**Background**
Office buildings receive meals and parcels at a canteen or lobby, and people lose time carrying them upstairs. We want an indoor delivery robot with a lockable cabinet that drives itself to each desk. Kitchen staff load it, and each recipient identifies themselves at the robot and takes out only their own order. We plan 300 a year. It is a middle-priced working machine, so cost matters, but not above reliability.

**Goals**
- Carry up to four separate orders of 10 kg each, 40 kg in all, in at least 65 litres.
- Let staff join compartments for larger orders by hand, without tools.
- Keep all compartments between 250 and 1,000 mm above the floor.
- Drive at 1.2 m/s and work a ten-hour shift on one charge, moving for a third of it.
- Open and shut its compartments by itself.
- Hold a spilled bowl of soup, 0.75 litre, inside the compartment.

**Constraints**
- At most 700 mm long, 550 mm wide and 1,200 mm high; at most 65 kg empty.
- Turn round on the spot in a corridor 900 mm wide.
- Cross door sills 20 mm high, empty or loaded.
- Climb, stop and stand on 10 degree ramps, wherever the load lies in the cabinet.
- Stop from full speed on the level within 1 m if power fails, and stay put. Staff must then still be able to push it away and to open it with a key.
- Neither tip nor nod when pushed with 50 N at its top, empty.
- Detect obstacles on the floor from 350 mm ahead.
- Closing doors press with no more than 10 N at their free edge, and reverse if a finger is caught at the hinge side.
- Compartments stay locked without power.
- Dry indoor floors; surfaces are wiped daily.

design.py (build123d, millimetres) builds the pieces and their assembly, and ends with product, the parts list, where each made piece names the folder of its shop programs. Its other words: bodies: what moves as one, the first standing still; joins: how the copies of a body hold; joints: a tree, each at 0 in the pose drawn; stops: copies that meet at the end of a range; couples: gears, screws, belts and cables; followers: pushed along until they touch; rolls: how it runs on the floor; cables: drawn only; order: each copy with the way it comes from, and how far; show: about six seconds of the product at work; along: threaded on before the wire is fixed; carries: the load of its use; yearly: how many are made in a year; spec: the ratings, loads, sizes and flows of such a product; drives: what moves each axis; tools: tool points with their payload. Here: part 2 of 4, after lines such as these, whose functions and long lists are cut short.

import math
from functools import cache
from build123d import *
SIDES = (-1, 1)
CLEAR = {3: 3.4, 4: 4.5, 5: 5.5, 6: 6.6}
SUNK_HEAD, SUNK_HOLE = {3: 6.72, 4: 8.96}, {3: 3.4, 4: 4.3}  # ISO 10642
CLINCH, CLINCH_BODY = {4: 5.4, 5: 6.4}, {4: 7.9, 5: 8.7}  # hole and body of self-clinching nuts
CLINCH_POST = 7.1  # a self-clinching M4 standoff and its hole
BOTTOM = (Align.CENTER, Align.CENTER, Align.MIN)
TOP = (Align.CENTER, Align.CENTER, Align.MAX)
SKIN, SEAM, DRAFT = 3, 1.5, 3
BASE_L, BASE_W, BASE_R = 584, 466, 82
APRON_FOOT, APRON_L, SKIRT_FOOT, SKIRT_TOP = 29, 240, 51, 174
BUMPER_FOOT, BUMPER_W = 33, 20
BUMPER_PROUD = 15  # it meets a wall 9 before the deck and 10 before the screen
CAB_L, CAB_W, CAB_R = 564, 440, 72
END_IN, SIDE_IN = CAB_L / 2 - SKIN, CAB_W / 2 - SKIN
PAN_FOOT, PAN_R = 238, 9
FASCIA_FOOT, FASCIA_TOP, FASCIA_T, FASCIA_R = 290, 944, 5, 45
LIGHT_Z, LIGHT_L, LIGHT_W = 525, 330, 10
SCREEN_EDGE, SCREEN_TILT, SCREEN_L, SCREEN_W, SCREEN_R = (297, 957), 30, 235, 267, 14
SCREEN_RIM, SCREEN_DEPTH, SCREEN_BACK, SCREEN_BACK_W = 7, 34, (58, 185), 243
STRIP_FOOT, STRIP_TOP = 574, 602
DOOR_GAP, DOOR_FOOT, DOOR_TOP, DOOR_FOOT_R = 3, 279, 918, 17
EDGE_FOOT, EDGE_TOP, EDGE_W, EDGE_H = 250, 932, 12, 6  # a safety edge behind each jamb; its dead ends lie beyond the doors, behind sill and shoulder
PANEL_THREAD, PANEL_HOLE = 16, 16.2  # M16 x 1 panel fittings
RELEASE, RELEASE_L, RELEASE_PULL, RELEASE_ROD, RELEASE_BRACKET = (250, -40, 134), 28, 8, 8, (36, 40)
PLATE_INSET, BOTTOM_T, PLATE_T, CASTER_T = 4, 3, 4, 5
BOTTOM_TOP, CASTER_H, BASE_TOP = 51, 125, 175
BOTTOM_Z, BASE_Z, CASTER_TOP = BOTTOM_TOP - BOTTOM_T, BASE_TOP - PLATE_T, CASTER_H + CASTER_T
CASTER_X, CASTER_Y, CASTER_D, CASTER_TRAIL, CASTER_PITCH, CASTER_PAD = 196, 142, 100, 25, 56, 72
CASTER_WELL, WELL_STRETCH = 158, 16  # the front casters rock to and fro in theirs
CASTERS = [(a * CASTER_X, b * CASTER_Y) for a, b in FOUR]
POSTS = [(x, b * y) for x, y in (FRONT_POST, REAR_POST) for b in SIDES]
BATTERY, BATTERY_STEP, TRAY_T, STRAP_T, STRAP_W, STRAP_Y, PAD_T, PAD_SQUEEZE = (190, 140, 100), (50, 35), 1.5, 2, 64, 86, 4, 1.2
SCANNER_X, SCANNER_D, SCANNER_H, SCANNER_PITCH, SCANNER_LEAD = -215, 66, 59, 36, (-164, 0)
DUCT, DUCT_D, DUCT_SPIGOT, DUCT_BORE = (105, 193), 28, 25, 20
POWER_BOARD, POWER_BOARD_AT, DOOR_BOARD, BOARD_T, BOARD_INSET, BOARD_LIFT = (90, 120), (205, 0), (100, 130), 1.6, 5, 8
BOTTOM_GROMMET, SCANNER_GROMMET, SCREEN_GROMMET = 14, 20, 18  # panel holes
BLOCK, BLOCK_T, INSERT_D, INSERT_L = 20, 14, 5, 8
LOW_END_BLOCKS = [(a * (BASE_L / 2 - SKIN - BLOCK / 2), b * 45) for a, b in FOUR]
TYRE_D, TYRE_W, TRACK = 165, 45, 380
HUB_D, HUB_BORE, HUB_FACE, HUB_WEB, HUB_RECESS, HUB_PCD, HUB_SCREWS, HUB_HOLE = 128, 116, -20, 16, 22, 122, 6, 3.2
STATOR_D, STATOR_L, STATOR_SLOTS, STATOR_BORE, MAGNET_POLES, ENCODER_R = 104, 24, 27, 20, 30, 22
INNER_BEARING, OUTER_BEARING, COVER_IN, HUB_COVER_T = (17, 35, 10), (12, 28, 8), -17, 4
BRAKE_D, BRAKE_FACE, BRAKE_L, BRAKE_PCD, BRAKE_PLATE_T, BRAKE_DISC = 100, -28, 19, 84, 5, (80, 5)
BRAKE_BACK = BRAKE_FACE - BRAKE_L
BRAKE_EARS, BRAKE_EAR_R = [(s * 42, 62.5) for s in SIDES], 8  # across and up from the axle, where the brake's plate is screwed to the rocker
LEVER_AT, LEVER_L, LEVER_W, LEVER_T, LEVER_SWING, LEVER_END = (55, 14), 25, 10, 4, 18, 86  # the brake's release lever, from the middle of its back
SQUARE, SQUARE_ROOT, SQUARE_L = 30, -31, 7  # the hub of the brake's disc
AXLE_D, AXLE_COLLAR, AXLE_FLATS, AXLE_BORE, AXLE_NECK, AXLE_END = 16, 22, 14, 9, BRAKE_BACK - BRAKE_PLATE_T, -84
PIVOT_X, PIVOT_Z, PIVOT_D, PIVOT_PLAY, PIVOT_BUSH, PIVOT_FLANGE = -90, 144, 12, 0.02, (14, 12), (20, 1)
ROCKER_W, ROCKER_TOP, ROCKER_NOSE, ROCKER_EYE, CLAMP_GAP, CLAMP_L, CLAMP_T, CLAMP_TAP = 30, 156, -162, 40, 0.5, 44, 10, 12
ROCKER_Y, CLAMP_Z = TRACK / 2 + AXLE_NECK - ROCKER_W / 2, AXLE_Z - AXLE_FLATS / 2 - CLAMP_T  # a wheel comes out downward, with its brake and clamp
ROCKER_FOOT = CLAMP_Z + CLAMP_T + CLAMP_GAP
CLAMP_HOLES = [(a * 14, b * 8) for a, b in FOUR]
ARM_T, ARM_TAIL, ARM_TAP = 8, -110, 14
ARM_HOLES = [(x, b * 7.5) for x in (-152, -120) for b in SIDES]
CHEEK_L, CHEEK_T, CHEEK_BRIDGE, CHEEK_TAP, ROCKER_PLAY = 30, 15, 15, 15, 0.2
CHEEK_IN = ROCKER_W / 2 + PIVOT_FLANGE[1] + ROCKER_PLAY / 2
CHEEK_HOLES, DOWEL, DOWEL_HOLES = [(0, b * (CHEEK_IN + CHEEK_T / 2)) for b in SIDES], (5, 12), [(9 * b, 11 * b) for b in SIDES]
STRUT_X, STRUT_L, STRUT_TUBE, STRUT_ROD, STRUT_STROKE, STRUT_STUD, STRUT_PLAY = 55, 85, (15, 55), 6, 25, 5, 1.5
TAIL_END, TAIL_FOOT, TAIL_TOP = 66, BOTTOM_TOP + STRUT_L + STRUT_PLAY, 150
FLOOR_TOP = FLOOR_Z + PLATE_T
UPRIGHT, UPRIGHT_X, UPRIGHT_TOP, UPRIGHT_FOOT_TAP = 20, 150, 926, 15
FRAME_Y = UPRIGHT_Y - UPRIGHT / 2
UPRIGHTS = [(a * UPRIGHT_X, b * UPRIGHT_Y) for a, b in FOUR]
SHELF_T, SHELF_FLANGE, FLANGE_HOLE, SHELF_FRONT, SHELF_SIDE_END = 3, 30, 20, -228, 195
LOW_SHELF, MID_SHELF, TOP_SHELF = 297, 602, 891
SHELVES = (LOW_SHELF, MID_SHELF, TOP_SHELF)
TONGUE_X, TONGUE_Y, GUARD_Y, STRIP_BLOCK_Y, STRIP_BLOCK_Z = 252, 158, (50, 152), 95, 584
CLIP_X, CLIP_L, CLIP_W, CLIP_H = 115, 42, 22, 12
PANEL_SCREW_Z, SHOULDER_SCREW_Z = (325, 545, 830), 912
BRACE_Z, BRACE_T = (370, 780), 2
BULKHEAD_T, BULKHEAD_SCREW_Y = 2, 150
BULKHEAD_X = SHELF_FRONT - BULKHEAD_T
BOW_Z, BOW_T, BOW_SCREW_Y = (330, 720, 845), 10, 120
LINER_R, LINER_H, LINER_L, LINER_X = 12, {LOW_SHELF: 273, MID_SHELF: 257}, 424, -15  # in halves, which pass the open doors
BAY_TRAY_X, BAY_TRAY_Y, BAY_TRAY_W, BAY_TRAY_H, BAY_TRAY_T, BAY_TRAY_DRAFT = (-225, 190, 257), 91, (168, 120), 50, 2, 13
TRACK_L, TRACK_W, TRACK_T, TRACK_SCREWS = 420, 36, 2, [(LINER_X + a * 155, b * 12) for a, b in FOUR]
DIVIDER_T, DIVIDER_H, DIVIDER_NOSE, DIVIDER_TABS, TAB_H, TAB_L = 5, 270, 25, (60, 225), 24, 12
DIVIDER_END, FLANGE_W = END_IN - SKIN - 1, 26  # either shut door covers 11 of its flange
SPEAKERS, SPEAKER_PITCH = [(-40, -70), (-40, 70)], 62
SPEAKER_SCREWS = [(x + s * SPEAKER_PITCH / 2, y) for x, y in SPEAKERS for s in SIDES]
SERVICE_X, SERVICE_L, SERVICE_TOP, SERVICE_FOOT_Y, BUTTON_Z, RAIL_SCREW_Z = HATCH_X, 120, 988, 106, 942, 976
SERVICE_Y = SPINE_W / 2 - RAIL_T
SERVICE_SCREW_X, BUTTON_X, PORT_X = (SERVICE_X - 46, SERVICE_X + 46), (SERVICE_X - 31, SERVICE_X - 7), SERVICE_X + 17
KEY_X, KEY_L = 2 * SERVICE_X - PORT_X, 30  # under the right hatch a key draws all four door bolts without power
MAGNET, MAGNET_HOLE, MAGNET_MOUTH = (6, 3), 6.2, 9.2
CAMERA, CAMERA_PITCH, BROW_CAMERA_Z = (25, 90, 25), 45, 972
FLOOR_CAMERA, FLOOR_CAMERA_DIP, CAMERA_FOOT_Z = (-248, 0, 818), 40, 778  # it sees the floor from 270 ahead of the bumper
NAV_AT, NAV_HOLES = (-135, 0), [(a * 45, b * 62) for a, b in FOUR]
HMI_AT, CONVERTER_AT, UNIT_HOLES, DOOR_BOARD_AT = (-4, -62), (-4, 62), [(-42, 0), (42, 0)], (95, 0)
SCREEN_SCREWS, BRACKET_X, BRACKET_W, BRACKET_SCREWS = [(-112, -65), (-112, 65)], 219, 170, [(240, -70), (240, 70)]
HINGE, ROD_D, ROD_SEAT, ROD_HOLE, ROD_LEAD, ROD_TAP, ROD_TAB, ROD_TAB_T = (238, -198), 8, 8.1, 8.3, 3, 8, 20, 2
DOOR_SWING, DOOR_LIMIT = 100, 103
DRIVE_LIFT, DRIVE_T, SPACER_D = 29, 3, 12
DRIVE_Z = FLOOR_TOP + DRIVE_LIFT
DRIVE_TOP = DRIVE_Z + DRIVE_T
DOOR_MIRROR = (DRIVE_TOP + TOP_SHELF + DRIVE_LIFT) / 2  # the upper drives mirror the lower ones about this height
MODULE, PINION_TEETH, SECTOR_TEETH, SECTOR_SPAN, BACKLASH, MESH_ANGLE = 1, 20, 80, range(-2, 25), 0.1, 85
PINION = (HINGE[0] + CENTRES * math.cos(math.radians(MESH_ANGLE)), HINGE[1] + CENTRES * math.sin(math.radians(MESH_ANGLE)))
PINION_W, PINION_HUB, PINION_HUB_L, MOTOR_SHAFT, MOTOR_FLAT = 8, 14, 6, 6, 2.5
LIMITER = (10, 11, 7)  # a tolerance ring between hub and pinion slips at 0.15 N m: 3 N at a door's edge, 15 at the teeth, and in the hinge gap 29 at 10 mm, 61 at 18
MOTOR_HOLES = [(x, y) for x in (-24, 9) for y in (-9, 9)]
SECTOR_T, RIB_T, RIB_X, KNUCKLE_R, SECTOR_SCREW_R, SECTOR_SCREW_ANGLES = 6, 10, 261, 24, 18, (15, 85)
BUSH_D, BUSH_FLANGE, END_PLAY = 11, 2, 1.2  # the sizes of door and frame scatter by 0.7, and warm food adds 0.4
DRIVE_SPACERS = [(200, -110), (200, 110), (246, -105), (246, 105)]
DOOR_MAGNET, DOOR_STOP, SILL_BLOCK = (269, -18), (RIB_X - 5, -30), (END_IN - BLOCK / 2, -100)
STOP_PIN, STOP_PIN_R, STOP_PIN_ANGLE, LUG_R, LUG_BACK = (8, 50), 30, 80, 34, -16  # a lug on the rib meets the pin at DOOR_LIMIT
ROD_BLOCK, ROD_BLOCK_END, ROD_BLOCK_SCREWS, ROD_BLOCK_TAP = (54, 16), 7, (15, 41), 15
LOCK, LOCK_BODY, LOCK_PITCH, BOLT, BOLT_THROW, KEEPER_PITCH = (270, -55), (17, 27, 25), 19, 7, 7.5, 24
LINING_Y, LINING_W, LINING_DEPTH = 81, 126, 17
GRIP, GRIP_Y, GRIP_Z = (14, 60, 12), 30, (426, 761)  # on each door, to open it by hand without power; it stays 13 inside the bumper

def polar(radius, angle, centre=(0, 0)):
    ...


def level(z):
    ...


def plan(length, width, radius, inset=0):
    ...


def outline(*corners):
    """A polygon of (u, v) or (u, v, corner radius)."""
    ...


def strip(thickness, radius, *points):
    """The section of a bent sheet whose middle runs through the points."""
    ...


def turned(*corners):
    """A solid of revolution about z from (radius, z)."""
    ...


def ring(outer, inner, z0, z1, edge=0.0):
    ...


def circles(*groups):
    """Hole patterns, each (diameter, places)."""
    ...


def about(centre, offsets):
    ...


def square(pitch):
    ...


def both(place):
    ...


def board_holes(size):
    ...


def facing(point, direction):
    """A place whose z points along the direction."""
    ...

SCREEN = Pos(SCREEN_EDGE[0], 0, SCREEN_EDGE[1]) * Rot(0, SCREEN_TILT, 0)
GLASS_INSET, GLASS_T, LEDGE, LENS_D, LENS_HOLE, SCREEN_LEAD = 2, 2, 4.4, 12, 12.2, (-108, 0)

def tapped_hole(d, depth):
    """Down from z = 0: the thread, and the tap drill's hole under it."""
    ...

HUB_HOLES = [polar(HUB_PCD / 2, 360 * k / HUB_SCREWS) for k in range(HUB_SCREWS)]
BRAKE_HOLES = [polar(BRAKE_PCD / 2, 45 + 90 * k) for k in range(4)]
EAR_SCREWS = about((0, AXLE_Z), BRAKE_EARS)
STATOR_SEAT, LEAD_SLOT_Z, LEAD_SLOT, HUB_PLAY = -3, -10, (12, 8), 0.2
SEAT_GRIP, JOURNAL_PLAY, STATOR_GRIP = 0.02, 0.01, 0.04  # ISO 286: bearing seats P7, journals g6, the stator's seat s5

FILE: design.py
def axle_blank():
    inner, outer, seat = (INNER_BEARING[0] - JOURNAL_PLAY) / 2, (OUTER_BEARING[0] - JOURNAL_PLAY) / 2, (STATOR_BORE + STATOR_GRIP) / 2
    tip, neck, bore, floor = HUB_WEB + OUTER_BEARING[2], AXLE_D / 2, AXLE_BORE / 2, LEAD_SLOT_Z + LEAD_SLOT[0] / 2
    return turned((bore + 0.5, AXLE_END), (neck - 0.5, AXLE_END), (neck, AXLE_END + 0.5), (neck, AXLE_NECK), (inner, AXLE_NECK + 1),
                  (inner, COVER_IN), (AXLE_COLLAR / 2, COVER_IN), (AXLE_COLLAR / 2, STATOR_SEAT), (seat, STATOR_SEAT), (seat, STATOR_L / 2 - 0.5), (seat - 0.5, STATOR_L / 2),
                  (neck, STATOR_L / 2), (neck, HUB_WEB), (outer, HUB_WEB), (outer, tip - 0.5), (outer - 0.5, tip), (0, tip), (0, floor + 0.6 * bore), (bore, floor), (bore, AXLE_END + 0.5))


def lead_slot():
    with BuildSketch(Plane.YZ) as s:
        with Locations((0, LEAD_SLOT_Z)):
            SlotOverall(*LEAD_SLOT, rotation=90)
    return s.sketch


def make_axle():
    with BuildPart() as p:
        add(axle_blank())
        with BuildSketch(level(AXLE_END)):
            with GridLocations(0, AXLE_FLATS + 4, 1, 2):
                Rectangle(AXLE_D + 2, 4)
        extrude(amount=AXLE_NECK - AXLE_END, mode=Mode.SUBTRACT)
        extrude(lead_slot(), amount=AXLE_COLLAR, mode=Mode.SUBTRACT)
    return p.part


def make_hub():
    r, bore, seat, floor = HUB_D / 2, HUB_BORE / 2, (OUTER_BEARING[1] - SEAT_GRIP) / 2, HUB_WEB + OUTER_BEARING[2] + HUB_PLAY
    with BuildPart() as p:
        revolve(Plane.XZ * outline((bore + 0.5, HUB_FACE), (r - 0.5, HUB_FACE), (r, HUB_FACE + 0.5), (r, -HUB_FACE - 1), (r - 1, -HUB_FACE), (26, -HUB_FACE), (18, floor + 5),
                                   (0, floor + 5), (0, floor + 2), (HUB_RECESS / 2, floor + 2), (HUB_RECESS / 2, floor), (seat, floor), (seat, HUB_WEB + 0.5), (seat + 0.5, HUB_WEB),
                                   (bore - 3, HUB_WEB), (bore - 3, STATOR_L / 2), (bore, STATOR_L / 2), (bore, HUB_FACE + 0.5)), Axis.Z)
        extrude(level(HUB_FACE) * circles((3, HUB_HOLES)), amount=8, mode=Mode.SUBTRACT)
        extrude(level(HUB_FACE) * circles((2.5, HUB_HOLES)), amount=10, mode=Mode.SUBTRACT)
    return p.part


def hub_cover_blank():
    r, spigot, seat = HUB_D / 2, HUB_BORE / 2 - 0.03, (INNER_BEARING[1] - SEAT_GRIP) / 2
    back, floor, end = HUB_FACE - HUB_COVER_T, COVER_IN - INNER_BEARING[2], SQUARE_ROOT - SQUARE_L
    return turned((10, end), (19, end), (20, end + 1), (20, SQUARE_ROOT), (24, SQUARE_ROOT), (24, back), (r - 0.5, back), (r, back + 0.5), (r, HUB_FACE), (spigot, HUB_FACE),
                  (spigot, COVER_IN - 0.5), (spigot - 0.5, COVER_IN), (seat + 0.5, COVER_IN), (seat, COVER_IN - 0.5), (seat, floor), (15, floor), (15, floor - 1), (10, floor - 1))


def make_hub_cover():
    with BuildPart() as p:
        add(hub_cover_blank())
        with BuildSketch(level(SQUARE_ROOT)):
            Circle(SQUARE)
            Rectangle(SQUARE, SQUARE, mode=Mode.SUBTRACT)
        extrude(amount=-SQUARE_L, mode=Mode.SUBTRACT)
        extrude(level(HUB_FACE) * circles((HUB_HOLE, HUB_HOLES)), amount=-HUB_COVER_T, mode=Mode.SUBTRACT)
    return p.part


def make_brake_plate():  # centred by the axle's ground journal; its ears, clamped to the rocker, take the brake's torque
    r, top, neck = BRAKE_D / 2, BRAKE_EARS[1][1] + BRAKE_EAR_R, BRAKE_EARS[1][0] - BRAKE_EAR_R
    ear = [(r, 0), (r, top, BRAKE_EAR_R - 1), (neck, top, BRAKE_EAR_R - 1), (neck - 10, r + 1, 6)]
    with BuildPart() as p:
        with BuildSketch():
            Circle(r)
            add(outline(*ear, *[(-c[0], *c[1:]) for c in reversed(ear)]))
            add(circles((INNER_BEARING[0], [(0, 0)]), (5, BRAKE_EARS)), mode=Mode.SUBTRACT)
            with PolarLocations(29, 4):
                Circle(12, mode=Mode.SUBTRACT)
        extrude(amount=-BRAKE_PLATE_T)
        with Locations(*BRAKE_HOLES):
            CounterSinkHole(SUNK_HOLE[4] / 2, SUNK_HEAD[4] / 2, BRAKE_PLATE_T, 90)
    return p.part


def rocker_side():
    """With the axle at x = 0 and the floor at z = 0."""
    foot, under = CLAMP_L / 2 + 2, CASTER_H + ARM_T
    with BuildSketch() as s:
        add(outline((ROCKER_NOSE, under, 2), (ARM_TAIL + 6, under, 8), (-foot, ROCKER_FOOT, 2), (foot, ROCKER_FOOT, 2), (foot, TAIL_FOOT, 8), (TAIL_END, TAIL_FOOT, 2), (TAIL_END, TAIL_TOP, 3),
                    (foot + 10, ROCKER_TOP, 20), (ROCKER_NOSE, ROCKER_TOP, 4)))
        add(circles((PIVOT_BUSH[0], [(PIVOT_X, PIVOT_Z)]), (ROCKER_EYE, [(-ROCKER_EYE / 2, ROCKER_TOP - 12 - ROCKER_EYE / 2)])), mode=Mode.SUBTRACT)
    return s.sketch


def make_rocker():
    under = CASTER_H + ARM_T
    with BuildPart() as p:
        extrude(Plane.XZ * rocker_side(), amount=ROCKER_W / 2, both=True)
        extrude(Plane.XZ * circles((CLEAR[5], EAR_SCREWS)), amount=ROCKER_W / 2, both=True, mode=Mode.SUBTRACT)
        with Locations((0, 0, ROCKER_FOOT)):
            Box(AXLE_D + 0.2, ROCKER_W, AXLE_FLATS - CLAMP_GAP, align=BOTTOM, mode=Mode.SUBTRACT)
        for place in CLAMP_HOLES:
            add(facing((*place, ROCKER_FOOT), (0, 0, -1)) * tapped_hole(5, CLAMP_TAP), mode=Mode.SUBTRACT)
        for place in ARM_HOLES:
            add(facing((*place, under), (0, 0, -1)) * tapped_hole(6, ARM_TAP), mode=Mode.SUBTRACT)
    return p.part


def make_caster_arm():  # y = 0 under the right rocker; turned over for the left
    x, y, pad, tail = -CASTER_X, CASTER_Y - ROCKER_Y, CASTER_PAD / 2, ROCKER_W / 2 + 2
    with BuildPart() as p:
        with BuildSketch():
            add(outline((x - pad, y - pad, 8), (ARM_TAIL, y - pad, 6), (ARM_TAIL, tail, 6), (ARM_TAIL - 25, tail, 20), (x + pad, y + pad, 10), (x - pad, y + pad, 8)))
            add(circles((5, about((x, y), square(CASTER_PITCH))), (CLEAR[6], ARM_HOLES)), mode=Mode.SUBTRACT)
        extrude(amount=ARM_T / 2, both=True)
    return p.part


def pivot_block_side():
    out, high = CHEEK_IN + CHEEK_T, BASE_Z - BOTTOM_TOP
    return outline((-out, 0), (out, 0), (out, high), (CHEEK_IN, high), (CHEEK_IN, CHEEK_BRIDGE, 8), (-CHEEK_IN, CHEEK_BRIDGE, 8), (-CHEEK_IN, high), (-out, high))


def make_pivot_block():  # stands between the bottom and base plates; both cheeks are reamed in line
    high, pin = BASE_Z - BOTTOM_TOP, PIVOT_Z - BOTTOM_TOP
    with BuildPart() as p:
        extrude(Plane.YZ * pivot_block_side(), amount=CHEEK_L / 2, both=True)
        extrude(Plane.XZ * circles((PIVOT_D, [(0, pin)])), amount=CHEEK_IN + CHEEK_T, both=True, mode=Mode.SUBTRACT)
        extrude(Plane.YZ * circles((5, [(CHEEK_HOLES[1][1], pin)])), amount=CHEEK_L, mode=Mode.SUBTRACT)
        extrude(circles((DOWEL[0], DOWEL_HOLES)), amount=CHEEK_BRIDGE + 8, mode=Mode.SUBTRACT)
        for place in CHEEK_HOLES:
            for z, way in ((0, -1), (high, 1)):
                add(facing((*place, z), (0, 0, way)) * tapped_hole(6, CHEEK_TAP), mode=Mode.SUBTRACT)
    return p.part


def make_pivot_pin():
    with BuildPart() as p:
        Cylinder((PIVOT_D - PIVOT_PLAY) / 2, 2 * (CHEEK_IN + CHEEK_T))
        chamfer(p.edges().filter_by(GeomType.CIRCLE), 1)
    return p.part


def make_axle_clamp():
    with BuildPart() as p:
        with BuildSketch():
            RectangleRounded(CLAMP_L, ROCKER_W, 4)
            add(circles((CLEAR[5], CLAMP_HOLES)), mode=Mode.SUBTRACT)
        extrude(amount=CLAMP_T)
    return p.part


# ---------------------------------------------------------------- frame and bays of the cabinet

def make_floor_plate():
    with BuildPart() as p:
        with BuildSketch():
            add(plan(CAB_L, CAB_W, CAB_R, PAN_R + 2))
            add(circles((CLEAR[6], POSTS + UPRIGHTS), (CLEAR[5], DRIVE_SPACERS), (DUCT_SPIGOT, [DUCT]), (44, SPEAKERS), (4, SPEAKER_SCREWS)), mode=Mode.SUBTRACT)
        extrude(amount=PLATE_T)
    return p.part


def upright_section():
    """An extrusion with a screw port and a cable groove in two sides."""
    with BuildSketch() as s:
        RectangleRounded(UPRIGHT, UPRIGHT, 1)
        with GridLocations(UPRIGHT, 0, 2, 1):
            RectangleRounded(8, 10, 1, mode=Mode.SUBTRACT)
        Circle(2.5, mode=Mode.SUBTRACT)
    return s.sketch


UPRIGHT_TAPS = [z - FLOOR_TOP for z in BRACE_Z]
UPRIGHT_HOLES = {CLEAR[4]: [z - FLOOR_TOP for z in (*PANEL_SCREW_Z, SHOULDER_SCREW_Z)], CLEAR[5]: [z - FLANGE_HOLE - FLOOR_TOP for z in SHELVES]}


def make_upright():
    with BuildPart() as p:
        extrude(upright_section(), amount=UPRIGHT_TOP - FLOOR_TOP)
        extrude(circles((6, [(0, 0)])), amount=UPRIGHT_FOOT_TAP, mode=Mode.SUBTRACT)
        extrude(Plane.XZ * circles((5, [(0, z) for z in UPRIGHT_TAPS]), *[(d, [(0, z) for z in heights]) for d, heights in UPRIGHT_HOLES.items()]), amount=UPRIGHT, both=True, mode=Mode.SUBTRACT)
    return p.part


BRACE_L = math.hypot(2 * UPRIGHT_X, BRACE_Z[1] - BRACE_Z[0])
BRACE_ANGLE = math.degrees(math.atan2(BRACE_Z[1] - BRACE_Z[0], 2 * UPRIGHT_X))


def make_brace():
    with BuildPart() as p:
        with BuildSketch():
            SlotCenterToCenter(BRACE_L, UPRIGHT)
            with GridLocations(BRACE_L, 0, 2, 1):
                Circle(CLEAR[5] / 2, mode=Mode.SUBTRACT)
        extrude(amount=BRACE_T)
    return p.part


def shelf(rear, guard, *holes):
    """A tray with its top at z = 0 and flanges bent down at the sides and the front; rear is the -y half of its outline behind the side flange.

    guard: the height at which two flanges end that keep fingers from the doors' gears."""
    t, bend = SHELF_T, 2 * SHELF_T
    x, y = SHELF_FRONT + bend, FRAME_Y - bend
    half = [(x, -y), (SHELF_SIDE_END, -y), *rear]
    with BuildPart() as p:
        extrude(outline(*half, *[(c[0], -c[1], *c[2:]) for c in reversed(half)]), amount=-t)
        for s in SIDES:
            extrude(Plane.YZ.offset(x + 4) * strip(t, t, (s * (y - 5), -t / 2), (s * (FRAME_Y - t / 2), -t / 2), (s * (FRAME_Y - t / 2), -SHELF_FLANGE)), amount=SHELF_SIDE_END - x - 4, dir=(1, 0, 0))
        extrude(Plane.XZ * strip(t, t, (x + 5, -t / 2), (SHELF_FRONT + t / 2, -t / 2), (SHELF_FRONT + t / 2, -SHELF_FLANGE)), amount=y - 4, both=True)
        for s in SIDES if guard else ():
            extrude(Plane.XZ.offset(s * sum(GUARD_Y) / 2) * strip(t, t, (TONGUE_X - 5, -t / 2), (TONGUE_X + 1.5 * t, -t / 2), (TONGUE_X + 1.5 * t, guard)), amount=(GUARD_Y[1] - GUARD_Y[0]) / 2, both=True)
        extrude(Plane.XZ * circles((CLINCH[5], [(s * UPRIGHT_X, -FLANGE_HOLE) for s in SIDES])), amount=FRAME_Y, both=True, mode=Mode.SUBTRACT)
        extrude(Plane.YZ * circles((CLINCH[5], [(s * BULKHEAD_SCREW_Y, -FLANGE_HOLE) for s in SIDES])), amount=SHELF_FRONT, mode=Mode.SUBTRACT)
        extrude(circles(*holes), amount=-t, mode=Mode.SUBTRACT)
    return p.part


TONGUE = [(SHELF_SIDE_END, -TONGUE_Y, 4), (TONGUE_X, -TONGUE_Y, 4)]  # clear of the doors' sweep, and over their gears
TOP_SCREWS = about(NAV_AT, NAV_HOLES) + about(HMI_AT, UNIT_HOLES) + about(CONVERTER_AT, UNIT_HOLES)
STOP_PIN_AT = polar(STOP_PIN_R, STOP_PIN_ANGLE, HINGE)
ROD_BLOCK_HOLES = [(x, -side * y) for side in SIDES for x, y in (polar(r, STOP_PIN_ANGLE, HINGE) for r in ROD_BLOCK_SCREWS)]
SERVICE_FEET = [(x, s * SERVICE_FOOT_Y) for s in SIDES for x in SERVICE_SCREW_X]


def make_lower_shelf():
    return shelf(TONGUE, DRIVE_TOP + 1 - LOW_SHELF, (CLINCH[4], TRACK_SCREWS), (12, POSTS))  # the post bolts pass through it


def make_top_shelf():
    return shelf(TONGUE, DRIVE_LIFT - 1, (CLINCH[4], TOP_SCREWS + SERVICE_FEET), (CLINCH_POST, TRACK_SCREWS), (3, about(DOOR_BOARD_AT, board_holes(DOOR_BOARD))), (CLEAR[5], DRIVE_SPACERS))


def make_middle_shelf():
    t, face, (hx, hy) = SHELF_T, END_IN - BLOCK_T, HINGE
    x, y = face - 2 * t, FRAME_Y - 2 * t
    ear = [(SHELF_SIDE_END, 8 - y, 2), (SHELF_SIDE_END + 8, 8 - y, 2), (hx - 16, hy - 9, 6), (hx + 7, hy - 9, 6), (x, hy + 14, 6)]
    with BuildPart() as p:
        add(shelf(ear, 0, (CLINCH_POST, TRACK_SCREWS), (ROD_HOLE, both(HINGE)), (ROD_SEAT, both(STOP_PIN_AT))))
        extrude(Plane.XZ * strip(t, t, (x - 5, -t / 2), (face - t / 2, -t / 2), (face - t / 2, -SHELF_FLANGE + 2)), amount=TONGUE_Y, both=True)
        extrude(Plane.YZ * circles((CLEAR[4], [(s * STRIP_BLOCK_Y, STRIP_BLOCK_Z - MID_SHELF) for s in SIDES])), amount=face, mode=Mode.SUBTRACT)
        with Locations(*ROD_BLOCK_HOLES):
            CounterSinkHole(SUNK_HOLE[4] / 2, SUNK_HEAD[4] / 2, t, 90)
    return p.part


BAY_FLOORS = [z + SKIN + TRACK_T for z in (LOW_SHELF, MID_SHELF)]
BULKHEAD_SCREWS = [(s * BULKHEAD_SCREW_Y, z - FLANGE_HOLE) for z in SHELVES for s in SIDES]
BOW_SCREWS = [(s * BOW_SCREW_Y, z) for z in BOW_Z for s in SIDES]
CAMERA_HOLES = [(s * CAMERA_PITCH / 2, 0) for s in SIDES]
CAMERA_FEET = about((0, CAMERA_FOOT_Z), CAMERA_HOLES)
FLOOR_CAMERA_BACK = Plane(FLOOR_CAMERA, x_dir=(0, 1, 0), z_dir=Vector(-1, 0, 0).rotate(Axis.Y, -FLOOR_CAMERA_DIP))


def make_bulkhead():
    with BuildPart() as p:
        with BuildSketch():
            add(outline((-FRAME_Y, FLOOR_TOP + 4, 5), (FRAME_Y, FLOOR_TOP + 4, 5), (FRAME_Y, TOP_SHELF, 5), (-FRAME_Y, TOP_SHELF, 5)))
            with Locations(*[(0, z + h) for z in BAY_FLOORS for h in DIVIDER_TABS]):
                RectangleRounded(DIVIDER_T + 3, TAB_H + 3, 1, mode=Mode.SUBTRACT)
            add(circles((CLEAR[5], BULKHEAD_SCREWS), (CLEAR[5], BOW_SCREWS), (CLEAR[4], CAMERA_FEET)), mode=Mode.SUBTRACT)
        extrude(amount=BULKHEAD_T)
    return p.part


def make_camera_shoe():  # on the bulkhead; aims the fascia's camera at the floor
    t, middle = SHELF_T, FLOOR_CAMERA_BACK.offset(-SHELF_T / 2).origin
    x = BULKHEAD_X - t / 2
    tip, knee = polar(12, 90 + FLOOR_CAMERA_DIP, (middle.X, middle.Z)), middle.Z - (x - middle.X) / math.tan(math.radians(FLOOR_CAMERA_DIP))
    with BuildPart() as p:
        extrude(Plane.XZ * strip(t, t, (x, CAMERA_FOOT_Z - 10), (x, knee), tip), amount=34, both=True)
        extrude(FLOOR_CAMERA_BACK * circles((CLEAR[3], CAMERA_HOLES)), amount=-t, mode=Mode.SUBTRACT)
        extrude(Plane.YZ.offset(BULKHEAD_X) * circles((CLINCH[4], CAMERA_FEET)), amount=-t, mode=Mode.SUBTRACT)
    return p.part


def liner(height):
    y = FRAME_Y - SHELF_T - SKIN / 2
    with BuildPart() as p:
        extrude(Plane.YZ * strip(SKIN, LINER_R, (-y, height), (-y, SKIN / 2), (-0.5, SKIN / 2)), amount=LINER_L / 2, both=True)
        extrude(circles((CLEAR[5], about((-LINER_X, 0), TRACK_SCREWS))), amount=SKIN, mode=Mode.SUBTRACT)
    return p.part


def make_lower_liner():
    return liner(LINER_H[LOW_SHELF])


def make_upper_liner():
    return liner(LINER_H[MID_SHELF])


def bay_tray_body(inset, above=0):
    """The tray's outside, or with inset its inside; above carries the draft on past the rim. Its tail narrows to clear the door's heel."""
    (front, waist, tail), (wide, narrow), lean = BAY_TRAY_X, BAY_TRAY_W, math.radians(BAY_TRAY_DRAFT)
    rim = outline((front, -wide / 2, 28), (waist, -wide / 2, 60), (tail, -narrow / 2, 28), (tail, narrow / 2, 28), (waist, wide / 2, 60), (front, wide / 2, 28))
    section = lambda z: level(z) * offset(rim, (z - BAY_TRAY_H) * math.tan(lean) - inset / math.cos(lean), mode=Mode.PRIVATE)
    with BuildPart() as p:
        loft([section(inset), section(BAY_TRAY_H + above)], ruled=True)
        fillet(p.edges().group_by(Axis.Z)[0], 8 - inset)
    return p.part


def make_bay_tray():  # holds 0.86 litre of spilt soup on a 10 degree ramp, and lifts out to be washed once the divider is out
    with BuildPart() as p:
        add(bay_tray_body(0))
        add(bay_tray_body(BAY_TRAY_T), mode=Mode.SUBTRACT)
    return p.part


def track_section():
    w, gap, t = TRACK_W / 2, DIVIDER_T / 2 + 0.3, TRACK_T
    half = [(w, 0), (w, t, 0.5), (gap + t, t, 1), (gap + t, 12, 0.5), (gap, 12, 1), (gap, t)]
    return outline(*half, *[(-c[0], *c[1:]) for c in reversed(half)])


TRACK_X = SHELF_FRONT + 4


def make_divider_track():
    with BuildPart() as p:
        extrude(Plane.YZ.offset(TRACK_X) * track_section(), amount=TRACK_L)
        extrude(circles((CLEAR[4], TRACK_SCREWS)), amount=TRACK_T, mode=Mode.SUBTRACT)
    return p.part


def make_divider():
    with BuildPart() as p:
        with BuildSketch():
            add(outline((SHELF_FRONT, 0, 5), (DIVIDER_END - DIVIDER_NOSE, 0, 10), (DIVIDER_END, DIVIDER_NOSE, 10), (DIVIDER_END, DIVIDER_H - DIVIDER_NOSE, 10),
                        (DIVIDER_END - DIVIDER_NOSE, DIVIDER_H, 10), (SHELF_FRONT + DIVIDER_NOSE, DIVIDER_H, 5), (SHELF_FRONT, DIVIDER_H - DIVIDER_NOSE, 5)))
            with Locations(*[(SHELF_FRONT, z) for z in DIVIDER_TABS]):
                add(outline((0, -TAB_H / 2), (0, TAB_H / 2), (-TAB_L, TAB_H / 4, 3), (-TAB_L, -TAB_H / 4, 3)))
            with Locations((DIVIDER_END - 36, DIVIDER_H / 2)):
                SlotOverall(90, 26, rotation=90, mode=Mode.SUBTRACT)
        extrude(amount=DIVIDER_T / 2, both=True)
    return p.part


def make_divider_flange():  # bonded across the divider's rear edge
    with BuildPart() as p:
        with BuildSketch():
            RectangleRounded(FLANGE_W, DIVIDER_H - 2 * DIVIDER_NOSE - 10, 6)
        extrude(amount=SKIN)
    return p.part


def make_service_bracket():  # stands on the top shelf, carries the deck and, on the left, the buttons
    t, y = SHELF_T, -SERVICE_Y + SHELF_T / 2
    with BuildPart() as p:
        extrude(Plane.YZ * strip(t, t, (10 - SERVICE_FOOT_Y, t / 2), (y, t / 2), (y, SERVICE_TOP - TOP_SHELF)), amount=SERVICE_L / 2, both=True)
        extrude(circles((CLEAR[4], [(x - SERVICE_X, -SERVICE_FOOT_Y) for x in SERVICE_SCREW_X])), amount=t, mode=Mode.SUBTRACT)
        extrude(Plane.XZ * circles((CLINCH[4], [(x - SERVICE_X, RAIL_SCREW_Z - TOP_SHELF) for x in SERVICE_SCREW_X]),
                                   (PANEL_HOLE, [(x - SERVICE_X, BUTTON_Z - TOP_SHELF) for x in (*BUTTON_X, PORT_X)])), amount=SERVICE_Y, mode=Mode.SUBTRACT)
    return p.part


UPPER_DRIVE_TOP = TOP_SHELF + DRIVE_LIFT + DRIVE_T


def make_screen_bracket():
    t = SHELF_T
    x, z = BRACKET_X + t / 2, UPPER_DRIVE_TOP + t / 2
    tip = (SCREEN * Pos(SCREEN_SCREWS[0][0] - 20, 0, -SCREEN_DEPTH - t / 2)).position
    knee = tip.Z - (x - tip.X) * math.tan(math.radians(SCREEN_TILT))
    with BuildPart() as p:
        extrude(Plane.XZ * strip(t, t, (BRACKET_SCREWS[0][0] + 10, z), (x, z), (x, knee), (tip.X, tip.Z)), amount=BRACKET_W / 2, both=True)
        extrude(level(UPPER_DRIVE_TOP) * circles((CLEAR[4], BRACKET_SCREWS)), amount=t, mode=Mode.SUBTRACT)
        extrude(Plane(SCREEN).offset(-SCREEN_DEPTH) * circles((CLINCH[4], SCREEN_SCREWS), (SCREEN_GROMMET, [SCREEN_LEAD])), amount=-t, mode=Mode.SUBTRACT)
    return p.part


# ---------------------------------------------------------------- door drives

LOCK_HOLES, KEEPER_HOLES = [[(0, s * pitch / 2) for s in SIDES] for pitch in (LOCK_PITCH, KEEPER_PITCH)]
ROD_TAB_SCREW, DOOR_STOP_STEM = (HINGE[0], HINGE[1] + ROD_TAB), 4.2


def motor_screws(side):
    return [(PINION[0] + x, -side * PINION[1] + y) for x, y in MOTOR_HOLES]


def drive_plate(*holes):
    """Sets the hinge rods and the gearmotors of one tier to each other. The gears run on its top, z = 0."""
    (hx, hy), front = HINGE, SHELF_SIDE_END - 8
    half = [(front, -122, 5), (front + 25, -168, 10), (hx - 12, -174, 6), (hx - 11, hy - 9, 9), (hx + 9, hy - 9, 9), (END_IN - 12, hy + 28, 10), (END_IN - 1.5, -140, 10)]
    with BuildPart() as p:
        with BuildSketch():
            add(outline(*half, *[(c[0], -c[1], c[2]) for c in reversed(half)]))
            add(circles((ROD_SEAT, both(HINGE)), (10.2, both(PINION)), (CLINCH[5], DRIVE_SPACERS), (DOOR_STOP_STEM, both(DOOR_STOP)), (CLEAR[4], both(SILL_BLOCK)), *holes), mode=Mode.SUBTRACT)
            with Locations(*both(LOCK)):
                Rectangle(BOLT + 0.8, BOLT + 0.8, mode=Mode.SUBTRACT)
        extrude(amount=-DRIVE_T)
        with Locations(*motor_screws(-1), *motor_screws(1), *[h for lock in both(LOCK) for h in about(lock, LOCK_HOLES)]):
            CounterSinkHole(SUNK_HOLE[3] / 2, SUNK_HEAD[3] / 2, DRIVE_T, 90)
    return p.part


def make_lower_drive_plate():
    return drive_plate()


def make_upper_drive_plate():
    return drive_plate((CLINCH[4], BRACKET_SCREWS), (4, both(ROD_TAB_SCREW)))


def make_drive_spacer():
    return ring(SPACER_D, CLEAR[5], 0, DRIVE_LIFT, 0.5)


ROD_L = UPPER_DRIVE_TOP - DRIVE_Z + 2 * ROD_LEAD


def make_hinge_rod():  # hangs from its tab and slides through both drive plates
    r = ROD_D / 2
    with BuildPart() as p:
        add(turned((0, -ROD_L), (r - 1.5, -ROD_L), (r, ROD_LEAD - ROD_L), (r, -0.5), (r - 0.5, 0), (0, 0)))
        add(tapped_hole(4, ROD_TAP), mode=Mode.SUBTRACT)
    return p.part

def make_rod_tab():  # keeps the rod, and is the handle by which it is drawn
    with BuildPart() as p:
        with BuildSketch():
            SlotCenterToCenter(ROD_TAB, 12, rotation=90)
            with GridLocations(0, ROD_TAB, 1, 2):
                Circle(CLEAR[4] / 2, mode=Mode.SUBTRACT)
        extrude(amount=ROD_TAB_T)
    return p.part


def make_hinge_bush():
    bore, r, length = ROD_D / 2 + 0.05, BUSH_D / 2 + 0.02, SECTOR_T + RIB_T
    return turned((bore, -BUSH_FLANGE), (7, -BUSH_FLANGE), (7.5, 0.5 - BUSH_FLANGE), (7.5, 0), (r, 0), (r, length - 0.5), (r - 0.5, length), (bore, length))


ROD_BLOCK_H, STOP_PIN_HOLE = MID_SHELF - SHELF_T - STRIP_FOOT - END_PLAY, STOP_PIN[0] - 0.03


def make_rod_block():  # under the middle shelf: steadies the rod, keeps the lower door down, and holds the stop pin of both doors
    with BuildPart() as p:
        with BuildSketch():
            with Locations((-ROD_BLOCK_END, 0)):
                Rectangle(*ROD_BLOCK, align=(Align.MIN, Align.CENTER))
            add(circles((ROD_HOLE, [(0, 0)]), (STOP_PIN_HOLE, [(STOP_PIN_R, 0)])), mode=Mode.SUBTRACT)
        extrude(amount=-ROD_BLOCK_H)
        for x in ROD_BLOCK_SCREWS:
            add(Pos(x, 0) * tapped_hole(4, ROD_BLOCK_TAP), mode=Mode.SUBTRACT)
    return p.part


def tooth(teeth, k):
    """The corners and flank middles of involute tooth k, counterclockwise."""
    pitch, alpha = MODULE * teeth / 2, math.radians(20)
    base, root, tip = pitch * math.cos(alpha), pitch - 1.25 * MODULE, pitch + MODULE
    involute = lambda a: math.tan(a) - a
    half = lambda r: math.degrees((math.pi * MODULE / 2 - BACKLASH) / (2 * pitch) + involute(alpha) - involute(math.acos(min(base / r, 1))))
    radii = (root, max(base, pitch - 0.6 * MODULE), pitch, pitch + MODULE / 2, tip)
    return [polar(r, 360 * k / teeth - half(r)) for r in radii] + [polar(r, 360 * k / teeth + half(r)) for r in reversed(radii)]


def gear_rim(teeth, span, close=()):
    with BuildSketch() as s:
        with BuildLine():
            shapes = [tooth(teeth, k) for k in span]
            for a, b in zip(shapes, shapes[1:] + shapes[:1]):
                Line(a[0], a[1]), ThreePointArc(a[1], a[2], a[4]), Line(a[4], a[5]), ThreePointArc(a[5], a[7], a[8]), Line(a[8], a[9])
                Polyline(a[9], *(close if b is shapes[0] else ()), b[0])
        make_face()
    return s.sketch


def make_pinion():
    with BuildPart() as p:
        extrude(gear_rim(PINION_TEETH, range(PINION_TEETH)), amount=PINION_W)
        extrude(circles((LIMITER[1], [(0, 0)])), amount=PINION_W, mode=Mode.SUBTRACT)
    return p.part


def make_pinion_hub():
    bore, seat, collar, top = MOTOR_SHAFT / 2, LIMITER[0] / 2, PINION_HUB / 2, PINION_W + PINION_HUB_L
    with BuildPart() as p:
        revolve(Plane.XZ * outline((bore, 0), (seat - 0.5, 0), (seat, 0.5), (seat, PINION_W), (collar, PINION_W), (collar, top), (bore, top)), Axis.Z)
        extrude(Plane.YZ * circles((3, [(0, PINION_W + PINION_HUB_L / 2)])), amount=PINION_HUB, mode=Mode.SUBTRACT)
    return p.part


SECTOR_HOLES = [polar(SECTOR_SCREW_R, a) for a in SECTOR_SCREW_ANGLES]
SECTOR_ENDS = [360 * (k + side / 2) / SECTOR_TEETH for k, side in ((SECTOR_SPAN[0], -1), (SECTOR_SPAN[-1], 1))]
SECTOR_HUB = 10


def sector_blank(radius):
    """The sector before its teeth are cut, out to that radius; it ends in the middle of a gap on both sides."""
    (first, last), middle = SECTOR_ENDS, sum(SECTOR_ENDS) / 2
    root = MODULE * (SECTOR_TEETH / 2 - 1.25) - 1
    with BuildSketch() as s:
        with BuildLine():
            ThreePointArc(polar(radius, first), polar(radius, middle), polar(radius, last))
            Polyline(polar(radius, last), polar(root, last), polar(SECTOR_HUB, last + 75))
            ThreePointArc(polar(SECTOR_HUB, last + 75), polar(SECTOR_HUB, middle + 180), polar(SECTOR_HUB, first - 75))
            Polyline(polar(SECTOR_HUB, first - 75), polar(root, first), polar(radius, first))
        make_face()
    return s.sketch


def make_sector():
    with BuildPart() as p:
        with BuildSketch():
            add(gear_rim(SECTOR_TEETH, range(SECTOR_TEETH)))
            add(sector_blank(MODULE * (SECTOR_TEETH / 2 + 2)), mode=Mode.INTERSECT)
            add(circles((BUSH_D, [(0, 0)]), (3, SECTOR_HOLES)), mode=Mode.SUBTRACT)
        extrude(amount=SECTOR_T / 2, both=True)
    return p.part


def make_door_rib():  # about the hinge; bonded across the inside of a door
    hx, hy = HINGE
    band, edge, k = RIB_X - hx, -DOOR_GAP - hy, KNUCKLE_R
    face = STOP_PIN_ANGLE + DOOR_LIMIT + math.degrees(math.asin(STOP_PIN[0] / 2 / STOP_PIN_R))
    root, tip = polar(-k / math.cos(math.radians(face)), face), polar(LUG_R, face)
    with BuildPart() as p:
        with BuildSketch():
            add(outline((band, edge, 2), (band, k, 4), (-k, k, k), (*root, 3.2), (*tip, 1.5), (tip[0] + 2, LUG_BACK, 4), (60, LUG_BACK), (60, edge)))
            add(Pos(-hx, -hy) * plan(CAB_L, CAB_W, CAB_R, SKIN), mode=Mode.INTERSECT)
            add(circles((BUSH_D, [(0, 0)]), (CLEAR[3], [polar(SECTOR_SCREW_R, a + MESH_ANGLE) for a in SECTOR_SCREW_ANGLES]),
                        (CLEAR[3], about((LOCK[0] - hx, LOCK[1] - hy), KEEPER_HOLES)), (MAGNET_HOLE, [(DOOR_MAGNET[0] - hx, DOOR_MAGNET[1] - hy)])), mode=Mode.SUBTRACT)
        extrude(amount=RIB_T / 2, both=True)
    return p.part


def make_keeper():  # about the lock's bolt; screwed to the driven rib
    catch, back, ear, y, mouth = -BOLT / 2 - 0.8, -10, 4.5, KEEPER_PITCH / 2 + 5, BOLT / 2 + 3.5
    with BuildPart() as p:
        with BuildSketch():
            add(outline((back, -y, 3), (ear, -y, 3), (ear, -mouth, 1), (catch, -mouth, 1), (catch, mouth, 1), (ear, mouth, 1), (ear, y, 3), (back, y, 3)))
            add(circles((3, KEEPER_HOLES)), mode=Mode.SUBTRACT)
        extrude(amount=SECTOR_T)
    return p.part


SECTOR_Z = DRIVE_TOP + BUSH_FLANGE
RIB_Z = SECTOR_Z + SECTOR_T
IDLE_Z = STRIP_FOOT - BUSH_FLANGE  # the face of a door's other rib, at the middle strip


def door_lining(length):
    """A channel that spaces a door's ribs and, bonded to the skin, keeps the door from twisting."""
    x, y = SKIN / 2 - LINING_DEPTH, (LINING_W - SKIN) / 2
    with BuildPart() as p:
        extrude(strip(SKIN, SKIN, (0, -y), (x, -y), (x, y), (0, y)), amount=length, dir=(0, 0, 1))
    return p.part


def make_lower_door_lining():
    return door_lining(IDLE_Z - RIB_Z - 2 * RIB_T)


def make_upper_door_lining():
    return door_lining(2 * DOOR_MIRROR - RIB_Z - END_PLAY - STRIP_TOP - BUSH_FLANGE - 2 * RIB_T)


def make_door_grip():  # bonded to the outside of a door; it widens outward, so that fingers hold
    width, length, high = GRIP
    with BuildPart() as p:
        loft([level(0) * plan(width, length, 6), level(high) * plan(width, length, 6, -2.5)], ruled=True)
        fillet(p.edges().group_by(Axis.Z)[-1], 2)
    return p.part


# ---------------------------------------------------------------- bought parts

UNIT_FLANGE, SPEAKER_FLANGE, TERMINAL_T = 4.5, 4, 0.8


@cache
def screw(standard, d, length):
    head, high, key = {"ISO7380": {3: (5.7, 1.65, 2), 4: (7.6, 2.2, 2.5), 5: (9.5, 2.75, 3), 6: (10.5, 3.3, 4)},
                       "ISO4762": {5: (8.5, 5, 4), 6: (10, 6, 5)}, "ISO10642": {3: (SUNK_HEAD[3], 0, 2), 4: (SUNK_HEAD[4], 0, 2.5)}, "ISO4026": {3: (3, 0, 1.5), 5: (5, 0, 2.5)}}[standard][d]
    r, h = d / 2, head / 2
    crown = {"ISO7380": [(r, 0), (h, 0), (h, 0.15 * high), (0.78 * h, 0.65 * high), (0.45 * h, high)], "ISO4762": [(r, 0), (h, 0), (h, high - 0.5), (h - 0.5, high)],
             "ISO10642": [(r, r - h), (h, 0)], "ISO4026": [(r, 0)]}[standard]
    with BuildPart() as p:
        revolve(Plane.XZ * outline((0, -length), (r - 0.12 * d, -length), (r, 0.12 * d - length), *crown, (0, high)), Axis.Z)
        with BuildSketch(level(high)):
            RegularPolygon(key / 2, 6, major_radius=False)
        extrude(amount=-0.4 * d, mode=Mode.SUBTRACT)
    return p.part


def standoff(d, length, flats, stud):
    with BuildPart() as p:
        with BuildSketch():
            RegularPolygon(flats / 2, 6, major_radius=False)
        extrude(amount=length)
        Cylinder(d / 2, stud, align=TOP)
        with Locations((0, 0, length)):
            Hole(d / 2, min(length - 2, 3 * d))
    return p.part


def clinch_nut(d):
    return turned((d / 2, -0.9), (CLINCH[d] / 2, -0.9), (CLINCH[d] / 2, 0), (CLINCH_BODY[d] / 2, 0), (CLINCH_BODY[d] / 2, 2), (d / 2, 2))


def dowel(d, length):
    r, c = d / 2, d / 10
    return turned((0, 0), (r - c, 0), (r, c), (r, length - c), (r - c, length), (0, length))


def make_cable_clip():
    with BuildPart() as p:
        with BuildSketch():
            RectangleRounded(CLIP_L, CLIP_W, 3)
            RectangleRounded(CLIP_L - 3, CLIP_W - 3, 1.5, mode=Mode.SUBTRACT)
        extrude(amount=CLIP_H / 2, both=True)
    return p.part


def make_ring_terminal():
    with BuildPart() as p:
        with BuildSketch():
            SlotCenterPoint((-3.5, 0), (0, 0), 6)
            Circle(3.2 / 2, mode=Mode.SUBTRACT)
        extrude(amount=-TERMINAL_T)
    return p.part


def bearing(size, inner_od):
    bore, outside, width = size
    return ring(inner_od, bore, 0, width), ring(outside, inner_od + 0.5, 0, width, 0.3)


def grommet(hole, panel, bore):  # pushed in from above until its barb springs out
    r, lip, barb = hole / 2, 1.5, 0.6
    return turned((bore / 2, -lip), (r - 0.4, -lip), (r + barb, 0), (r, 0), (r, panel), (r + 2, panel), (r + 2, panel + lip, 1), (bore / 2, panel + lip))


def make_stator():
    with BuildPart() as p:
        with BuildSketch():
            Circle(STATOR_D / 2)
            with PolarLocations(STATOR_D / 2 - 2, STATOR_SLOTS):
                Rectangle(10, 2, mode=Mode.SUBTRACT)
            Circle(STATOR_D / 2 - 4, mode=Mode.SUBTRACT)
            Circle(34)
            with PolarLocations(41, STATOR_SLOTS, start_angle=180 / STATOR_SLOTS):
                Rectangle(16, 6.5)
            Circle(29, mode=Mode.SUBTRACT)
        extrude(amount=STATOR_L / 2, both=True)
        add(turned((STATOR_BORE / 2, STATOR_SEAT), (30, STATOR_SEAT), (30, 3), (15, 3), (15, STATOR_L / 2), (STATOR_BORE / 2, STATOR_L / 2)))
        extrude(level(STATOR_SEAT) * circles((6, [(ENCODER_R, 0)])), amount=6, mode=Mode.SUBTRACT)  # for the encoder's lead
    return p.part


def make_brake():  # magnet body, springs, armature and cover plate as one, from its back at z = 0, with the fork of its lever and the cable's abutment
    r, room, near = BRAKE_D / 2, BRAKE_DISC[0] / 2 + 1, SQUARE_ROOT - BRAKE_BACK
    far, cheek = near - BRAKE_DISC[1] - 1, LEVER_AT[0] + 5
    with BuildPart() as p:
        add(turned((13, 0), (r - 1, 0), (r, 1), (r, BRAKE_L - 1), (r - 1, BRAKE_L), (26, BRAKE_L), (26, near), (room, near), (room, far), (22, far), (22, far - 3), (13, far - 3)))
        extrude(Plane.XZ * outline((r - 3, 0), (LEVER_END, 0), (LEVER_END, 3), (cheek, 3), (cheek, BRAKE_L, 4), (r - 3, BRAKE_L)), amount=LEVER_W / 2 + 3, both=True)
        with Locations((r + 0.5, 0, 3)):
            Box(LEVER_L, LEVER_W + 0.2, BRAKE_L, align=(Align.MIN, Align.CENTER, Align.MIN), mode=Mode.SUBTRACT)
        extrude(Plane.XZ * circles((LEVER_T, [LEVER_AT])), amount=LEVER_W / 2 + 1, both=True)
        extrude(circles((4, BRAKE_HOLES), (3, [(LEVER_AT[0] + LEVER_L, 0)])), amount=9, mode=Mode.SUBTRACT)
    return p.part


def make_brake_lever():  # drawn toward the abutment, it lifts the armature
    with BuildPart() as p:
        with BuildSketch(Plane.XZ):
            with Locations(LEVER_AT):
                Circle(LEVER_T)
                Rectangle(LEVER_L + 4, LEVER_T, align=(Align.MIN, Align.CENTER))
                Circle(LEVER_T / 2 + 0.03, mode=Mode.SUBTRACT)
        extrude(amount=LEVER_W / 2, both=True)
    return p.part


def make_brake_disc():
    with BuildPart() as p:
        with BuildSketch():
            Circle(BRAKE_DISC[0] / 2)
            Rectangle(SQUARE + 0.2, SQUARE + 0.2, mode=Mode.SUBTRACT)
        extrude(amount=-BRAKE_DISC[1])
    return p.part


def make_pivot_bush():
    (outside, length), (flange, t) = PIVOT_BUSH, PIVOT_FLANGE
    bore, r = PIVOT_D / 2 + 0.015, outside / 2 + 0.015
    return turned((bore, t - length), (r - 0.4, t - length), (r, t - length + 0.6), (r, 0), (flange / 2, 0), (flange / 2, t), (bore, t))


PISTON, PISTON_Z = (10, 4), STRUT_L - STRUT_TUBE[1] + 12


def make_strut_rod():  # points down, so that its seal stays in the oil
    r, piston = STRUT_ROD / 2, PISTON[0] / 2
    with BuildPart() as p:
        with BuildSketch():
            RegularPolygon(10 / 2, 6, major_radius=False)
        extrude(amount=4)
        add(turned((0, -STRUT_STUD), (2.5, -STRUT_STUD), (2.5, 0), (r, 0), (r, PISTON_Z), (piston, PISTON_Z), (piston, PISTON_Z + PISTON[1]), (0, PISTON_Z + PISTON[1])))
    return p.part


def make_strut_tube():
    r, guide, bore, foot, floor = STRUT_TUBE[0] / 2, STRUT_ROD / 2 + 0.03, PISTON[0] / 2 + 0.03, STRUT_L - STRUT_TUBE[1], PISTON_Z + PISTON[1] + STRUT_STROKE
    return turned((guide, foot), (r, foot, 1), (r, STRUT_L, 6), (0, STRUT_L), (0, floor), (bore, floor), (bore, PISTON_Z), (guide, PISTON_Z))


def make_magnet_ring():
    with BuildPart() as p:
        with BuildSketch():
            Circle(HUB_BORE / 2 - 0.05)
            Circle(STATOR_D / 2 + 0.5, mode=Mode.SUBTRACT)
            with PolarLocations(STATOR_D / 2 + 1.5, MAGNET_POLES):
                Rectangle(3.5, 1, mode=Mode.SUBTRACT)
        extrude(amount=STATOR_L / 2, both=True)
    return p.part


def make_tyre():
    r, w = TYRE_D / 2, TYRE_W / 2
    half = [(HUB_D / 2 + 0.05, w - 2.5), (HUB_D / 2 + 3, w), (r - 1, w, 7), (r, 10), (r - 2, 9.5), (r - 2, 7.5), (r, 7)]
    return turned(*half, *[(c[0], -c[1], *c[2:]) for c in reversed(half)])


def block(length, width, height, radius=0):
    with BuildPart() as p:
        Box(length, width, height, align=BOTTOM)
        if radius:
            fillet(p.edges().filter_by(Axis.Z), radius)
    return p.part


def make_battery():  # its leads leave in a step, so they pass the opening in the bottom plate unbent
    with BuildPart() as p:
        add(block(*BATTERY, 6))
        with Locations((BATTERY[0] / 2, 0, BATTERY[2])):
            Box(2 * BATTERY_STEP[0], BATTERY[1], 2 * BATTERY_STEP[1], mode=Mode.SUBTRACT)
    return p.part


def cased(length, width, height, holes, fins=0, hole=CLEAR[4]):
    """An electronic unit on a flange with screw holes."""
    with BuildPart() as p:
        with BuildSketch():
            RectangleRounded(max(length, 2 * holes[-1][0] + 12), max(width, 2 * holes[-1][1] + 12), 3)
            add(circles((hole, holes)), mode=Mode.SUBTRACT)
        extrude(amount=UNIT_FLANGE)
        add(block(length, width, height, 3))
        if fins:
            with Locations((0, 0, height)), GridLocations(0, width / (fins + 1), 1, fins):
                Box(length, width / (fins + 1) / 2, 8, align=TOP, mode=Mode.SUBTRACT)
    return p.part


def make_caster_head():
    with BuildPart() as p:
        with BuildSketch():
            RectangleRounded(CASTER_PAD, CASTER_PAD, 8)
            add(circles((CLEAR[5], square(CASTER_PITCH))), mode=Mode.SUBTRACT)
        extrude(amount=-3)
        add(turned((0, -3), (25, -3), (25, -9), (5, -9), (5, -15.1), (9, -15.1), (9, -18), (0, -18)))
    return p.part


CASTER_AXLE = (CASTER_TRAIL, CASTER_D / 2 - CASTER_H)


def make_caster_fork():
    x, z = CASTER_AXLE
    with BuildPart() as p:
        add(ring(52, 10.1, -15, -9))
        for side in SIDES:
            extrude(Plane.XZ.offset(side * 14) * outline((-19, -13), (19, -13), (x + 9, z + 2, 6), (x + 5, z - 9, 5), (x - 8, z - 8, 5)), amount=1.5, both=True)
        extrude(Plane.XZ * circles((8, [CASTER_AXLE])), amount=17, both=True)
    return p.part


def make_caster_wheel():
    r = CASTER_D / 2
    return turned((4.05, -12.3), (10, -12.3), (12, -8), (r - 10, -8), (r - 8, -11.5), (r, -11.5, 5), (r, 11.5, 5), (r - 8, 11.5), (r - 10, 8), (12, 8), (10, 12.3), (4.05, 12.3))


def make_bumper():  # a pressure-sensitive foam edge round one end, under the skirt
    with BuildPart() as p:
        with BuildSketch(level(BUMPER_FOOT)):
            RectangleRounded(BASE_L + 2 * BUMPER_PROUD, BASE_W, BASE_R)
        extrude(amount=SKIRT_FOOT - 0.5 - BUMPER_FOOT)
        chamfer(p.edges().group_by(Axis.Z)[0], 5)
        with BuildSketch():
            add(plan(BASE_L, BASE_W, BASE_R, BUMPER_W))
            with Locations(*CASTERS[2:]):
                SlotCenterToCenter(WELL_STRETCH, CASTER_WELL)
            add(circles((9, LOW_END_BLOCKS)))
        extrude(amount=SKIRT_FOOT, mode=Mode.SUBTRACT)
        extrude(level(BOTTOM_Z) * plan(BASE_L, BASE_W, BASE_R, PLATE_INSET - 0.5), amount=BOTTOM_T, mode=Mode.SUBTRACT)
        split(bisect_by=Plane.YZ.offset(APRON_L / 2 + 1))
    return p.part


def make_scanner():
    r = SCANNER_D / 2
    with BuildPart() as p:
        revolve(Plane.XZ * outline((0, 0), (r, 0), (r, 36), (r - 3, 38), (r - 5, SCANNER_H, 3), (0, SCANNER_H)), Axis.Z)
        extrude(circles((3, square(SCANNER_PITCH))), amount=6, mode=Mode.SUBTRACT)
    return p.part


def make_depth_camera():  # looks along +z from its back at z = 0
    depth, width, height = CAMERA
    with BuildPart() as p:
        add(block(width, height, depth, 9))
        extrude(circles((3, [(s * CAMERA_PITCH / 2, 0) for s in SIDES])), amount=7, mode=Mode.SUBTRACT)
        extrude(level(depth) * circles((9, [(x, 0) for x in (-32, -10, 18, 32)])), amount=-0.5, mode=Mode.SUBTRACT)
    return p.part


def make_light_strip():
    with BuildPart() as p:
        with BuildSketch():
            SlotOverall(LIGHT_L, LIGHT_W, rotation=90)
        extrude(amount=-FASCIA_T - 4)
        chamfer(p.edges().group_by(Axis.Z)[0], 2)
        add(block(LIGHT_W + 12, LIGHT_L + 12, 6, 3))
    return p.part


def make_touch_screen():
    with BuildPart() as p:
        extrude(Pos(-SCREEN_L / 2, 0) * plan(SCREEN_L, SCREEN_W, SCREEN_R, GLASS_INSET), amount=-GLASS_T)
        with Locations((-SCREEN_L / 2 - 8, 0, -GLASS_T)):
            Box(149, 229, 5, align=TOP)  # 10.1 inch panel, active area 217 x 136
    return p.part


def make_door_motor():  # its mounting face is z = 0
    with BuildPart() as p:
        with Locations((-8, 0, 0)):
            Box(46, 32, 25, align=TOP)
        fillet(p.edges().filter_by(Axis.Z), 3)
        Cylinder(5, 2, align=BOTTOM)
        extrude(Plane.YZ.offset(-31) * circles((24, [(0, -12.5)])), amount=-33)
        extrude(Plane.YZ.offset(-64) * circles((20, [(0, -12.5)])), amount=-10)
        extrude(level(2) * circles((MOTOR_SHAFT + 0.05, [(0, 0)])), amount=-22, mode=Mode.SUBTRACT)
        extrude(circles((3, MOTOR_HOLES)), amount=-7, mode=Mode.SUBTRACT)
    return p.part


def make_door_motor_shaft():
    with BuildPart() as p:
        add(turned((0, -20), (MOTOR_SHAFT / 2 - 0.01, -20), (MOTOR_SHAFT / 2 - 0.01, 17), (MOTOR_SHAFT / 2 - 0.4, 17.4), (0, 17.4)))
        with Locations((MOTOR_FLAT + 1, 0, 5)):
            Box(2, MOTOR_SHAFT, 20, align=BOTTOM, mode=Mode.SUBTRACT)
    return p.part


def make_door_lock():  # its mounting face is z = 0
    with BuildPart() as p:
        Box(*LOCK_BODY, align=TOP)
        Box(BOLT + 0.2, BOLT + 0.2, LOCK_BODY[2] - 5, align=TOP, mode=Mode.SUBTRACT)
        extrude(circles((3, LOCK_HOLES)), amount=-7, mode=Mode.SUBTRACT)
    return p.part


def make_lock_bolt():  # square-ended, so that no card can cam it back; the controller holds it in until the door is reported shut
    top, foot = DRIVE_T + BOLT_THROW, BOLT_THROW + 5 - LOCK_BODY[2]
    with BuildPart() as p:
        with Locations((0, 0, top)):
            Box(BOLT, BOLT, top - foot, align=TOP)
        chamfer(p.edges().group_by(Axis.Z)[-1], 0.5)
    return p.part


def make_safety_edge():  # about the jamb's inner corner; a finger in the hinge gap presses it, and the door goes back
    with BuildPart() as p:
        extrude(outline((-EDGE_W, 0), (-EDGE_W, -EDGE_H, 2), (-3.5, -EDGE_H, 2), (-1, 0)), amount=(EDGE_TOP - EDGE_FOOT) / 2, both=True)
    return p.part


def make_speaker():
    with BuildPart() as p:
        with BuildSketch():
            RectangleRounded(SPEAKER_PITCH + 12, 54, 10)
            add(circles((CLEAR[4], [(s * SPEAKER_PITCH / 2, 0) for s in SIDES])), mode=Mode.SUBTRACT)
        extrude(amount=SPEAKER_FLANGE)
        add(turned((0, 0), (25, 0), (24, 8), (15, 15), (15, 25), (0, 25)))
        add(turned((0, 0), (22, 0), (8, 8), (0, 6)), mode=Mode.SUBTRACT)
    return p.part


def panel_fitting(depth, *head):
    """A threaded barrel behind the panel's face, z = 0, and the head's profile in front of it."""
    return turned((0, -depth), (PANEL_THREAD / 2, -depth), (PANEL_THREAD / 2, 0), *head)


def make_key_release():
    with BuildPart() as p:
        add(panel_fitting(KEY_L, (9.5, 0), (9.5, 2), (8, 3), (0, 3)))
        with Locations((0, 0, 3)):
            Box(2, 8, 15, align=TOP, mode=Mode.SUBTRACT)
    return p.part


RELEASE_COLLAR = (11, 4 - RELEASE_L, 7 - RELEASE_L)


def make_release_bush():
    bore, room, (_, back, front) = RELEASE_ROD / 2 + 0.03, RELEASE_COLLAR[0] / 2 + 0.03, RELEASE_COLLAR
    with BuildPart() as p:
        add(panel_fitting(RELEASE_L, (10, 0), (10, 3), (0, 3)))
        add(ring(2 * bore, 0, -RELEASE_L, 3), mode=Mode.SUBTRACT)
        add(ring(2 * room, 0, back, front + RELEASE_PULL), mode=Mode.SUBTRACT)
    return p.part


def make_release_handle():  # pulled with 80 N, it latches; the latch is inside the bush
    with BuildPart() as p:
        add(ring(RELEASE_ROD, 0, -RELEASE_L, 16))
        add(ring(RELEASE_COLLAR[0], 0, *RELEASE_COLLAR[1:]))
        with BuildSketch(level(16)):
            SlotOverall(36, 10)
        extrude(amount=8)
    return p.part
